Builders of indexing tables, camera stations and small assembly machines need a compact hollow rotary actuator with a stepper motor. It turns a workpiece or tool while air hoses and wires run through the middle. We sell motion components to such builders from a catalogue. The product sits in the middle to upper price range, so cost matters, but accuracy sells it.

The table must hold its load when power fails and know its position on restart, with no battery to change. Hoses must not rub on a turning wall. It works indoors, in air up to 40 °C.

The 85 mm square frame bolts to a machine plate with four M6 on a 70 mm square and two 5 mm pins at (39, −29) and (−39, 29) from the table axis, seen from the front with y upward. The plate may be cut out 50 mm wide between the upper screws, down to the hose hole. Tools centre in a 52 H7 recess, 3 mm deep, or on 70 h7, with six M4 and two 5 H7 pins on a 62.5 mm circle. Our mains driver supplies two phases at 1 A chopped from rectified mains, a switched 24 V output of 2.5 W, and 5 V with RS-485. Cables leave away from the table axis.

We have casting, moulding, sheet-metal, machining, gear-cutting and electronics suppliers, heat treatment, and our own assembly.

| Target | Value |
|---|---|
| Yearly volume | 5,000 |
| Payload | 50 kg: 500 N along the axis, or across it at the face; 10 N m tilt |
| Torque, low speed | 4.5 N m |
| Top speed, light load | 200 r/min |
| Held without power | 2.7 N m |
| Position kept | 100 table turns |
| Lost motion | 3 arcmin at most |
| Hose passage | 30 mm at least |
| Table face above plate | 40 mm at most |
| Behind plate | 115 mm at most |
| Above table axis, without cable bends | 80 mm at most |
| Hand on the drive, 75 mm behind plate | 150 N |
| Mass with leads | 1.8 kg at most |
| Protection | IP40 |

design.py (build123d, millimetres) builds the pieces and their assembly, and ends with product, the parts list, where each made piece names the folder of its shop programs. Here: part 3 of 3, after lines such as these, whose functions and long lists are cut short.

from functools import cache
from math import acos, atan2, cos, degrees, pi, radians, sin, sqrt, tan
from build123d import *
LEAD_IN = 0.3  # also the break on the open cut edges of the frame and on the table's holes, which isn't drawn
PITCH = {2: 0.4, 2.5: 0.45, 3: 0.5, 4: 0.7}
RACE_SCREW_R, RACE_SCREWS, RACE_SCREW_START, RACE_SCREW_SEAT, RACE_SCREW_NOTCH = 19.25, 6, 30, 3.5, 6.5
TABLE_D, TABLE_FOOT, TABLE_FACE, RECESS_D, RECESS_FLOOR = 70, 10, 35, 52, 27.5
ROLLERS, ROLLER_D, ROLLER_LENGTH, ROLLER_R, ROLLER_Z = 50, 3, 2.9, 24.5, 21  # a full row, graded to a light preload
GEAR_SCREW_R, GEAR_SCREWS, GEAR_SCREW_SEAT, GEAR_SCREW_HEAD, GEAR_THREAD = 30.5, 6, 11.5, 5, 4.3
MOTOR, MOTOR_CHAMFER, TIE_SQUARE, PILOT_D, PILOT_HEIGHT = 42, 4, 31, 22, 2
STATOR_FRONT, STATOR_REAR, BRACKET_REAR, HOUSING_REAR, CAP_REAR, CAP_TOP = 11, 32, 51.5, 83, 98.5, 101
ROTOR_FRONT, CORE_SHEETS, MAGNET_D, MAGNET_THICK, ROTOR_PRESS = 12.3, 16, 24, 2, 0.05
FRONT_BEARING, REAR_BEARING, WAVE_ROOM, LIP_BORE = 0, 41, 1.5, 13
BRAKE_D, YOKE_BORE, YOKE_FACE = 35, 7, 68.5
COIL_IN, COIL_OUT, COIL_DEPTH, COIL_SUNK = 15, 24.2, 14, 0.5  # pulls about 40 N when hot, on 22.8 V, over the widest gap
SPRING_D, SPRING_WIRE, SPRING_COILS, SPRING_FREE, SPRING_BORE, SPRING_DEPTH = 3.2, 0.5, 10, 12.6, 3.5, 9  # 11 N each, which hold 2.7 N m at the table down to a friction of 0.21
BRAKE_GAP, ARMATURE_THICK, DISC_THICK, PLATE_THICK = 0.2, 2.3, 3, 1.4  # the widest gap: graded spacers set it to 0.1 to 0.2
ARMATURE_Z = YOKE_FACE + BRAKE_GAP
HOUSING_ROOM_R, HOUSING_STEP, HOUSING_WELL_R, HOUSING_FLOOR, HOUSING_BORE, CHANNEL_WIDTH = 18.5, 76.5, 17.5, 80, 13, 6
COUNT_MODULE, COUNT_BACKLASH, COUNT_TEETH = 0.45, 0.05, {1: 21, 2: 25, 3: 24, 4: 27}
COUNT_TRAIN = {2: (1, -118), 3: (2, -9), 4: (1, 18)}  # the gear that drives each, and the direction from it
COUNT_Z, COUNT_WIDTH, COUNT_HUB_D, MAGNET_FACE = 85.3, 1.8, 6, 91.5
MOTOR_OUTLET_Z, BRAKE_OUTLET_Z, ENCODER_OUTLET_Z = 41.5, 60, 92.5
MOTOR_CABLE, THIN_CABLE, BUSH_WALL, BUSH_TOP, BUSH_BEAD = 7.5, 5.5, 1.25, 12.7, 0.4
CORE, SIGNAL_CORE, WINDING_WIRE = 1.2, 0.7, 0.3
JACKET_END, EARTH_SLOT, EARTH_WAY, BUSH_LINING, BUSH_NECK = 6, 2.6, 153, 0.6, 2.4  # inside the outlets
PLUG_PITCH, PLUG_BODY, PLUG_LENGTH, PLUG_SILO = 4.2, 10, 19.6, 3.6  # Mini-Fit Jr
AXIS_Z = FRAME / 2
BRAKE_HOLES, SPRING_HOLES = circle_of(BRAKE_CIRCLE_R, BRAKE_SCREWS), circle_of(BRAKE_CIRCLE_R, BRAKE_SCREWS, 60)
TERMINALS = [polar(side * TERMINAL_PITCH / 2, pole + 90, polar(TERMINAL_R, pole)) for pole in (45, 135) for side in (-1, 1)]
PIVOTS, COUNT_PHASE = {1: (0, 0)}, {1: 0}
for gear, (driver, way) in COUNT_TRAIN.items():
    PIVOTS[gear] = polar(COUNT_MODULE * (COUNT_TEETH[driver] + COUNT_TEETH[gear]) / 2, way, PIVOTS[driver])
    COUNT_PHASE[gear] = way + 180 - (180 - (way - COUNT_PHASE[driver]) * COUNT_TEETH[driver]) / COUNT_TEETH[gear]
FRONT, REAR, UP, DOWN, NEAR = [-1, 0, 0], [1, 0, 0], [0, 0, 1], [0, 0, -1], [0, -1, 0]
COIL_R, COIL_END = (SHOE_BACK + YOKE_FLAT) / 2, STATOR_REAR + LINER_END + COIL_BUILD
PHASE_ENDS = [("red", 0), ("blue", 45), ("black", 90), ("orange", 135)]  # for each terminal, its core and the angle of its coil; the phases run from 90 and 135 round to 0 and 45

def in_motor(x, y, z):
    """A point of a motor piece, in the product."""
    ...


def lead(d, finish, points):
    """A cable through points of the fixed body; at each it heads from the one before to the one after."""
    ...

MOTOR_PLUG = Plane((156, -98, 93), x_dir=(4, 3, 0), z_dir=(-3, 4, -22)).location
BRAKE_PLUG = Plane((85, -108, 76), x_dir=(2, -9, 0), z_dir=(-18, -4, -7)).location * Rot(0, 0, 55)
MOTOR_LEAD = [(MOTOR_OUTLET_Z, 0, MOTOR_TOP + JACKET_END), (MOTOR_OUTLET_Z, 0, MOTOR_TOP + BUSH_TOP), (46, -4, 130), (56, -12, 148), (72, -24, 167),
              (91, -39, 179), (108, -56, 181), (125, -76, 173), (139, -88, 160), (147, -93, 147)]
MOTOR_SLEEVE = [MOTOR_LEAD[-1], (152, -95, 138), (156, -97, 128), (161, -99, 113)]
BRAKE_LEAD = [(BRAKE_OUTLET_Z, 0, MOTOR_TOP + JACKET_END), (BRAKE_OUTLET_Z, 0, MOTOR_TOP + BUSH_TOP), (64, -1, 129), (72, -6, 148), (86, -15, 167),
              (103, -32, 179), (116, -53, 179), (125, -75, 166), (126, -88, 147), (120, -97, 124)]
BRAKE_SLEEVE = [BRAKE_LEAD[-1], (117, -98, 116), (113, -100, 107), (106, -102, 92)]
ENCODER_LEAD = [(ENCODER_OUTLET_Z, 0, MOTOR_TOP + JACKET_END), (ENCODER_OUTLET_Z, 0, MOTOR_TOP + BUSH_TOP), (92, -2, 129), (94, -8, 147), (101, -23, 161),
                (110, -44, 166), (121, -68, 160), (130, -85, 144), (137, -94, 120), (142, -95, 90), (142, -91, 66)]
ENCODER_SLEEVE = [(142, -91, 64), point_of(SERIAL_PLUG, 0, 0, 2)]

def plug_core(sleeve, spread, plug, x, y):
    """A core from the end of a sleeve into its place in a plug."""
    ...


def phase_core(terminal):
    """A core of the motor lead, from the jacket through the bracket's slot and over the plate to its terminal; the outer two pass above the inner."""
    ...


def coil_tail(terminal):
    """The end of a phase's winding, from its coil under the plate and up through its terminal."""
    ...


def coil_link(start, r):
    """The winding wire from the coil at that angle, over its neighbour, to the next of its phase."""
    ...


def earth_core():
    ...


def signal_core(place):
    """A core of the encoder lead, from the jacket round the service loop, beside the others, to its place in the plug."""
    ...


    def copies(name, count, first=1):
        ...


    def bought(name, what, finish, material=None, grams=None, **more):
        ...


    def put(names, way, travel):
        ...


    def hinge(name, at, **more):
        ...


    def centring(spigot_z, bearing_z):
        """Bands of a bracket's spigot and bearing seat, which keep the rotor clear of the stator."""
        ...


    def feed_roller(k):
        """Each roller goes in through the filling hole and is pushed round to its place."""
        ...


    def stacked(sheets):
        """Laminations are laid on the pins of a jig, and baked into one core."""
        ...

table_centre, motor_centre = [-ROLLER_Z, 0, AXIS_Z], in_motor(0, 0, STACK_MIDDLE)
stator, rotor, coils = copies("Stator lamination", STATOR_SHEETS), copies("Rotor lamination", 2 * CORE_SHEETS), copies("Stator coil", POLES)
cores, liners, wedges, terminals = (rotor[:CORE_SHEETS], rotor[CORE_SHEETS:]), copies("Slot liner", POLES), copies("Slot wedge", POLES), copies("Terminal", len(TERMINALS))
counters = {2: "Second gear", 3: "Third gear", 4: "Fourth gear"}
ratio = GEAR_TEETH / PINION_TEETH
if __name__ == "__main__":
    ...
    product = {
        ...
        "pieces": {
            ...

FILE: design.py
            **bought("Lead bush", "strain relief grommet moulded on the 5.5 mm lead", "black rubber", "rubber NBR", 0.5),
            **bought("Earth tag", "solder tag M2.5 for the earth core", "zinc steel", "copper", 0.06),
            **bought("Tag washer", "toothed lock washer DIN6798 A2.7, captive on its screw", "zinc steel", "spring steel", 0.05),
            **bought("Earth washer", "toothed lock washer DIN6798 A4.3", "zinc steel", "spring steel", 0.2),
            **bought("Motor plug", "Mini-Fit Jr plug 5557-06R, 600 V 9 A", "#efe6dc plastic", "PA6", 3),
            **bought("Brake plug", "Mini-Fit Jr plug 5557-02R, 600 V 9 A", "#efe6dc plastic", "PA6", 1.2),
            **bought("Encoder plug", "shielded serial plug 500654-0609, six ways", "#8d9290 plastic", "PBT-GF30", 8),
            **bought("Encoder plug shell", "shielded serial plug 500654-0609, six ways", "chrome", "brass C260", 3),
            **bought("Race screw", "ISO4762 M3x14", "blackened steel"),
            **bought("Gear screw", "ISO7380 M2.5x6", "blackened steel"),
            **bought("Tie screw", "ISO4762 M3x55", "zinc steel"),
            **bought("Long screw", "motor through screw M3 x 85, socket head, class 10.9", "zinc steel", "bolt steel 23MnB4", 5.1,
                     threads=[{"male": True, "d": 3, "pitch": PITCH[3], "from": [0, 0, -85], "to": [0, 0, -67]}]),
            **bought("Hub screw", "ISO4026 M2.5x4", "blackened steel"),
            **bought("Brake screw", "ISO4762 M2.5x30", "zinc steel"),
            **bought("Carrier screw", "ISO7045 M2x5", "stainless steel"),
            **bought("Board screw", "TAPPING 1.7x6", "stainless steel"),
            **bought("Cap screw", "ISO4762 M2.5x6", "zinc steel"),
            **bought("Tag screw", "ISO7045 M2.5x5", "zinc steel"),
            **bought("Earth screw", "ISO7045 M4x6", "chrome"),
            **bought("Outlet screw", "ISO7045 M2.5x12", "chrome"),
            **bought("Cap outlet screw", "TAPPING 2.5x15", "chrome"),
        },
        "bodies": {
            "frame": ["Frame-1"],
            "table": ["Table-1", "Gear ring-1", "Inner seal-1", *copies("Gear screw", GEAR_SCREWS)],
            "rollers": copies("Roller", ROLLERS),  # each also spins about its own axis
            # the friction disc floats along its hub by the brake's gap
            "rotor": ["Pinion shaft-1", "Rotor sleeve-1", *rotor, "Rotor magnet-1", "Front bearing inner ring-1", "Bearing inner ring-1", "Brake hub-1", "Hub screw-1", "Friction disc-1",
                      "First gear-1", "Magnet hub-1", "Ring magnet-1", "Centre magnet-1"],
            "armature": ["Armature-1"],
            **{name.lower(): [f"{name}-1", f"Gear magnet-{gear - 1}"] for gear, name in counters.items()},
        },
        # The race, gear, tie, long, brake and hub screws go in with thread lock
        "joins": [
            ["Gear ring-1", "Table-1", "press"], ["Inner seal-1", "Table-1", "press"], ["Outer seal-1", "Frame-1", "press"],
            ["Plug pin-1", "Inner race-1", "press"],  # m6 in H7, a driving fit; the frame's spigot shuts it in
            ["Eccentric ring-1", "Frame-1", "glue"],  # retaining compound, once the mesh is set
            *[[sheet, after, "glue"] for sheets in (stator, *cores) for sheet, after in zip(sheets, sheets[1:])],  # bonding varnish, baked in the stacking jig
            ["Rotor sleeve-1", "Pinion shaft-1", "press"], *[[sheet, "Rotor sleeve-1", "press"] for sheet in rotor],
            ["Rotor magnet-1", rotor[CORE_SHEETS - 1], "glue"],
            *[[ring, "Pinion shaft-1", "press"] for ring in ("Front bearing inner ring-1", "Bearing inner ring-1")],
            ["Front bearing outer ring-1", "Front bracket-1", "glue"],  # retaining compound, cured under the wave washer's load, so that the mesh force can't shift the pinion
            *[[winding, "Insulator-1", "tie"] for winding in coils],
            *[[film, winding, "glue"] for film, winding in zip(wedges, coils)], ["Terminal plate-1", "Insulator-2", "glue"],  # by the varnish that the winding is trickled with
            *[[tube, "Terminal plate-1", "press"] for tube in terminals],
            ["Brake coil-1", "Brake yoke-1", "glue"], ["Coil lead sleeve-1", "Brake yoke-1", "press"],
            ["First gear-1", "Pinion shaft-1", "press"], ["Magnet hub-1", "Pinion shaft-1", "press"],
            ["Ring magnet-1", "Magnet hub-1", "glue"], ["Centre magnet-1", "Magnet hub-1", "glue"],
            *[[pin, "Encoder carrier-1", "press"] for pin in copies("Gear pivot", 3)],
            *[[f"Gear magnet-{gear - 1}", f"{name}-1", "glue"] for gear, name in counters.items()],
            ["Board socket-1", "Sensor board-1", "solder"],
            ["Board plug-1", "Board socket-1", "press"],  # held by its friction lock
        ],
        "joints": [
            hinge("table", table_centre),
            hinge("rollers", table_centre),
            hinge("rotor", motor_centre),
            *[hinge(name.lower(), in_motor(*PIVOTS[gear], COUNT_Z + COUNT_WIDTH / 2)) for gear, name in counters.items()],
            {"name": "brake", "type": "slide", "on": "frame", "moves": "armature", "at": in_motor(0, 0, ARMATURE_Z), "axis": FRONT, "range": [0, BRAKE_GAP]},  # pulled by the brake coil
        ],
        "stops": [{"joint": "brake", "at": 0, "between": ["Armature-1", "Friction disc-1"]}, {"joint": "brake", "at": BRAKE_GAP, "between": ["Armature-1", "Brake yoke-1"]}],
        "couples": [
            {"follows": "rotor", "drive": "table", "ratio": -ratio, "between": ["Pinion shaft-1", "Gear ring-1"]},
            *[{"follows": counters[gear].lower(), "drive": counters.get(driver, "rotor").lower(), "ratio": -COUNT_TEETH[driver] / COUNT_TEETH[gear],
               "between": [f"{counters[gear]}-1", f"{counters.get(driver, 'First gear')}-1"]} for gear, (driver, _) in COUNT_TRAIN.items()],
        ],
        "springs": [{"copy": f"Brake spring-{k + 1}", "from": ["frame", in_motor(x, y, YOKE_FACE - SPRING_DEPTH)], "to": ["armature", in_motor(x, y, ARMATURE_Z)]}
                    for k, (x, y) in enumerate(SPRING_HOLES)],

        # 0.32 N m x 18 x 0.95, less 0.3 N m for the seals and the rollers
        "drives": [{"joint": "table", "by": ["Stator coil-1", "Rotor magnet-1"], "rated": 4.5, "peak": 5.1, "speed": 1200, "brake": True}],
        "tools": [{"on": "Table-1", "at": [-TABLE_FACE, 0, AXIS_Z], "payload_kg": 50}],
        # Supply, all from the separate driver, which also holds the fuses and the stop circuit:
        #   motor phases A and B, chopped from the rectified mains, 1 A and 3.9 ohm each: motor lead, black and red, orange and blue, each by two terminals through four coils in series
        #     they lose 7.8 W; the driver halves the current at standstill, and stops when the encoder reports 85 C
        #   protective earth: motor lead, green core to the tag on the rear bracket's bare top; M4 screw on the outlet for the machine's earth
        #   brake, 24 V 0.08 A, on while the motor has current: brake lead, white plus and black return
        #   encoder, 5 V 0.08 A, with an RS-485 pair: encoder lead to the socket on the sensor board
        "cables": [
            lead(MOTOR_CABLE, "black rubber", MOTOR_LEAD),
            lead(MOTOR_CABLE + 0.7, "black rubber", MOTOR_SLEEVE[:-1]),
            lead(MOTOR_CABLE - 2, "black rubber", MOTOR_SLEEVE[-2:]),
            *[lead(CORE, f"{colour} plastic", plug_core(MOTOR_SLEEVE, 0.35, MOTOR_PLUG, x * PLUG_PITCH, y * PLUG_PITCH / 2))
              for colour, x, y in (("black", 1, 1), ("red", 0, 1), ("blue", -1, 1), ("orange", -1, -1), ("green", 1, -1))],
            *[lead(CORE, f"{colour} plastic", phase_core(k)) for k, (colour, _) in enumerate(PHASE_ENDS)],
            *[lead(WINDING_WIRE, "copper", coil_tail(k)) for k in range(len(TERMINALS))],
            *[lead(WINDING_WIRE, "copper", coil_link(start + 90 * k, COIL_R + out)) for (_, start), out in zip(PHASE_ENDS[2:], (0.4, 0.8)) for k in range(3)],
            lead(CORE, "green plastic", earth_core()),
            lead(THIN_CABLE, "black rubber", BRAKE_LEAD),
            lead(THIN_CABLE + 0.6, "black rubber", BRAKE_SLEEVE[:-1]),
            lead(THIN_CABLE - 1.5, "black rubber", BRAKE_SLEEVE[-2:]),
            *[lead(CORE, f"{colour} plastic", plug_core(BRAKE_SLEEVE, 0.35, BRAKE_PLUG, 0, y * PLUG_PITCH / 2)) for colour, y in (("black", 1), ("white", -1))],
            *[lead(CORE, f"{colour} plastic", [in_motor(x, y, BRAKE_OUTLET_Z) for y in (MOTOR / 2 + JACKET_END, COIL_OUT / 2 - 0.2)]) for colour, x in (("black", 0.7), ("white", -0.7))],
            lead(THIN_CABLE, "black rubber", [*ENCODER_LEAD, ENCODER_SLEEVE[-1]]),
            lead(THIN_CABLE + 0.6, "black rubber", ENCODER_SLEEVE),
            *[lead(SIGNAL_CORE, f"{colour} plastic", signal_core(1.5 - k)) for k, colour in enumerate(("red", "black", "yellow", "blue"))],
        ],
        "order": [
            put("Frame-1", UP, 10),
            {"group": "table bearing", "steps": [
                # both raceways and the inner seal's lip are greased: 0.7 g of lithium EP grease, NLGI 2
                {"put": ["Table-1"]}, put("Inner race-1", FRONT, 30),
                *[feed_roller(k) for k in (*range(ROLLERS // 2, 0, -1), *range(ROLLERS // 2 + 1, ROLLERS), 0)],
                put("Filling plug-1", [0, 1, 0], 12), put("Plug pin-1", REAR, 20),
                put("Gear ring-1", REAR, 15), put(copies("Gear screw", GEAR_SCREWS), REAR, 15), put("Inner seal-1", FRONT, 10)]},
            # 3 g of the same grease go on the gear's teeth, into the pinion's pocket and on the outer seal's lip
            put("@table bearing", FRONT, 30), put(copies("Race screw", RACE_SCREWS), REAR, 20), put("Outer seal-1", FRONT, 20),
            # the motor is built standing on its face in a fixture, which holds the rear bracket down until the tie screws are in
            {"group": "motor", "steps": [
                {"put": ["Front bracket-1"]},
                # the bonded stack is honed before it is lined; the motor lead's cores are soldered to the terminals while these lie open
                {"group": "stator", "steps": [
                    *stacked(stator), put(liners, REAR, 25), put("Insulator-1", FRONT, 15), put("Insulator-2", REAR, 15),
                    *[{"put": [winding], "in_place": "wound"} for winding in coils], put(wedges, REAR, 30),
                    {"group": "terminals", "steps": [{"put": ["Terminal plate-1"]}, put(terminals, REAR, 10)]}, put("@terminals", REAR, 10)]},
                put("@stator", REAR, 15), put("Motor lead bush-1", UP, 15),
                # the cores are ground outside on the shaft's journals, before the bearings go on
                {"group": "rotor", "steps": [
                    {"put": ["Pinion shaft-1"]}, put("Rotor sleeve-1", REAR, 80),
                    {"group": "front core", "steps": stacked(cores[0])}, put("@front core", REAR, 80), put("Rotor magnet-1", REAR, 80),
                    {"group": "rear core", "steps": stacked(cores[1])}, put("@rear core", REAR, 80),
                    put(["Front bearing inner ring-1", "Front bearing outer ring-1"], FRONT, 25), put(["Bearing inner ring-1", "Bearing outer ring-1"], REAR, 55)]},
                put("@rotor", REAR, 55), put("Wave washer-1", REAR, 50), put("Rear bracket-1", REAR, 65),
                {"group": "brake magnet", "steps": [{"put": ["Brake yoke-1"]}, put("Brake coil-1", REAR, 20), put("Coil lead sleeve-1", UP, 10)]},
                put("@brake magnet", REAR, 45), put(copies("Brake spacer", 3), REAR, 15), put(copies("Brake spring", 3), REAR, 15),
                # pushed home on its spacers, the armature is held by the coil, which has current until the hub is on its shoulder
                put("Armature-1", REAR, 30), put("Friction disc-1", REAR, 30), put("Brake plate-1", REAR, 25), put(copies("Brake screw", 3), REAR, 35),
                put("Brake hub-1", REAR, 30), put("Hub screw-1", UP, 10),
                # the coil's wires are led out through the housing's cable hole, and drawn up as it goes on; their jacket and bush slide over them afterwards
                put("Brake housing-1", REAR, 45), put(copies("Tie screw", 2), FRONT, 65),
                put("Encoder carrier-1", REAR, 15), put(copies("Carrier screw", 3), REAR, 15), put("First gear-1", REAR, 15),
                # teeth and pivots get a film of synthetic grease for plastics; the magnets' sockets stay dry
                *[put(f"{name}-1", REAR, 15) for name in counters.values()], put(copies("Gear pivot", 3), REAR, 15), put(copies("Gear magnet", 3), REAR, 10),
                {"group": "shaft magnets", "steps": [{"put": ["Magnet hub-1"]}, put("Ring magnet-1", REAR, 10), put("Centre magnet-1", REAR, 10)]},
                put("@shaft magnets", REAR, 10),
                {"group": "board", "steps": [{"put": ["Sensor board-1"]}, put("Board socket-1", REAR, 10)]},
                put("@board", REAR, 10), put(copies("Board screw", 3), REAR, 10),
                # the encoder lead's small plug passes through the cap's hole, and is mated with the cap held open beside the board
                {"group": "cap", "steps": [{"put": ["Encoder cap-1"]}, put("Lead bush-2", UP, 15), put("Lead outlet-2", UP, 20), put(copies("Cap outlet screw", 2), UP, 20)]},
                put("Board plug-1", UP, 15), put("@cap", REAR, 25), put(copies("Cap screw", 2), REAR, 25),
                put("Earth tag-1", UP, 10), put("Tag washer-1", UP, 10), put("Tag screw-1", UP, 15),
                # the outlets slide down their leads, whose outer ends are still bare
                put("Motor outlet-1", UP, 20), put("Lead bush-1", UP, 15), put("Lead outlet-1", UP, 20), put(copies("Outlet screw", 4), UP, 20),
                put("Earth washer-1", NEAR, 10), put("Earth screw-1", NEAR, 15)]},
            # the eccentric ring is set by trial with the unit's own motor, pushed toward the table, until the backlash is gone over half a table turn; the two stay a pair
            put("Eccentric ring-1", REAR, 10), put("Pilot gasket-1", REAR, 10), put("@motor", REAR, 25), put(copies("Long screw", 2), REAR, 115),
            # the sleeves are shrunk on and the plugs crimped and soldered to their leads last
            put(["Motor plug-1", "Brake plug-1"], DOWN, 20), put(["Encoder plug-1", "Encoder plug shell-1"], NEAR, 20),
        ],
        "show": [
            {"move": {"brake": BRAKE_GAP}, "seconds": 0.3},
            *[{"move": {"table": angle, "rollers": angle / 2}, "seconds": 0.9} for angle in (90, 180, 270, 360)],
            {"move": {"table": 0, "rollers": 0}, "seconds": 1.8},
            {"move": {"brake": 0}, "seconds": 0.3},
        ],
        "tolerances": {"Front bracket": centring(STATOR_FRONT + LEAD_IN, FRONT_BEARING), "Rear bracket": centring(STATOR_REAR - LEAD_IN, REAR_BEARING)},
        "stands": False,
        "mounted": ["Frame-1"],
        "spec": {"grams": 1548, "ip": 40,
                 "loads": [{"on": "Table-1", "newtons": 500, "way": REAR, "at": [-TABLE_FACE, 0, AXIS_Z]},
                           {"on": "Table-1", "newtons": 500, "way": DOWN, "at": [-TABLE_FACE, 0, AXIS_Z]},
                           {"on": "Brake housing-1", "newtons": 150, "way": DOWN, "at": in_motor(0, MOTOR / 2, HOUSING_STEP)},  # a hand leaning on the motor
                           {"joint": "table", "newton_metres": 4.5}],
                 "mates": [["Table-1", "PCD 62.5"], ["Frame-1", "holes 70"]]},
    }
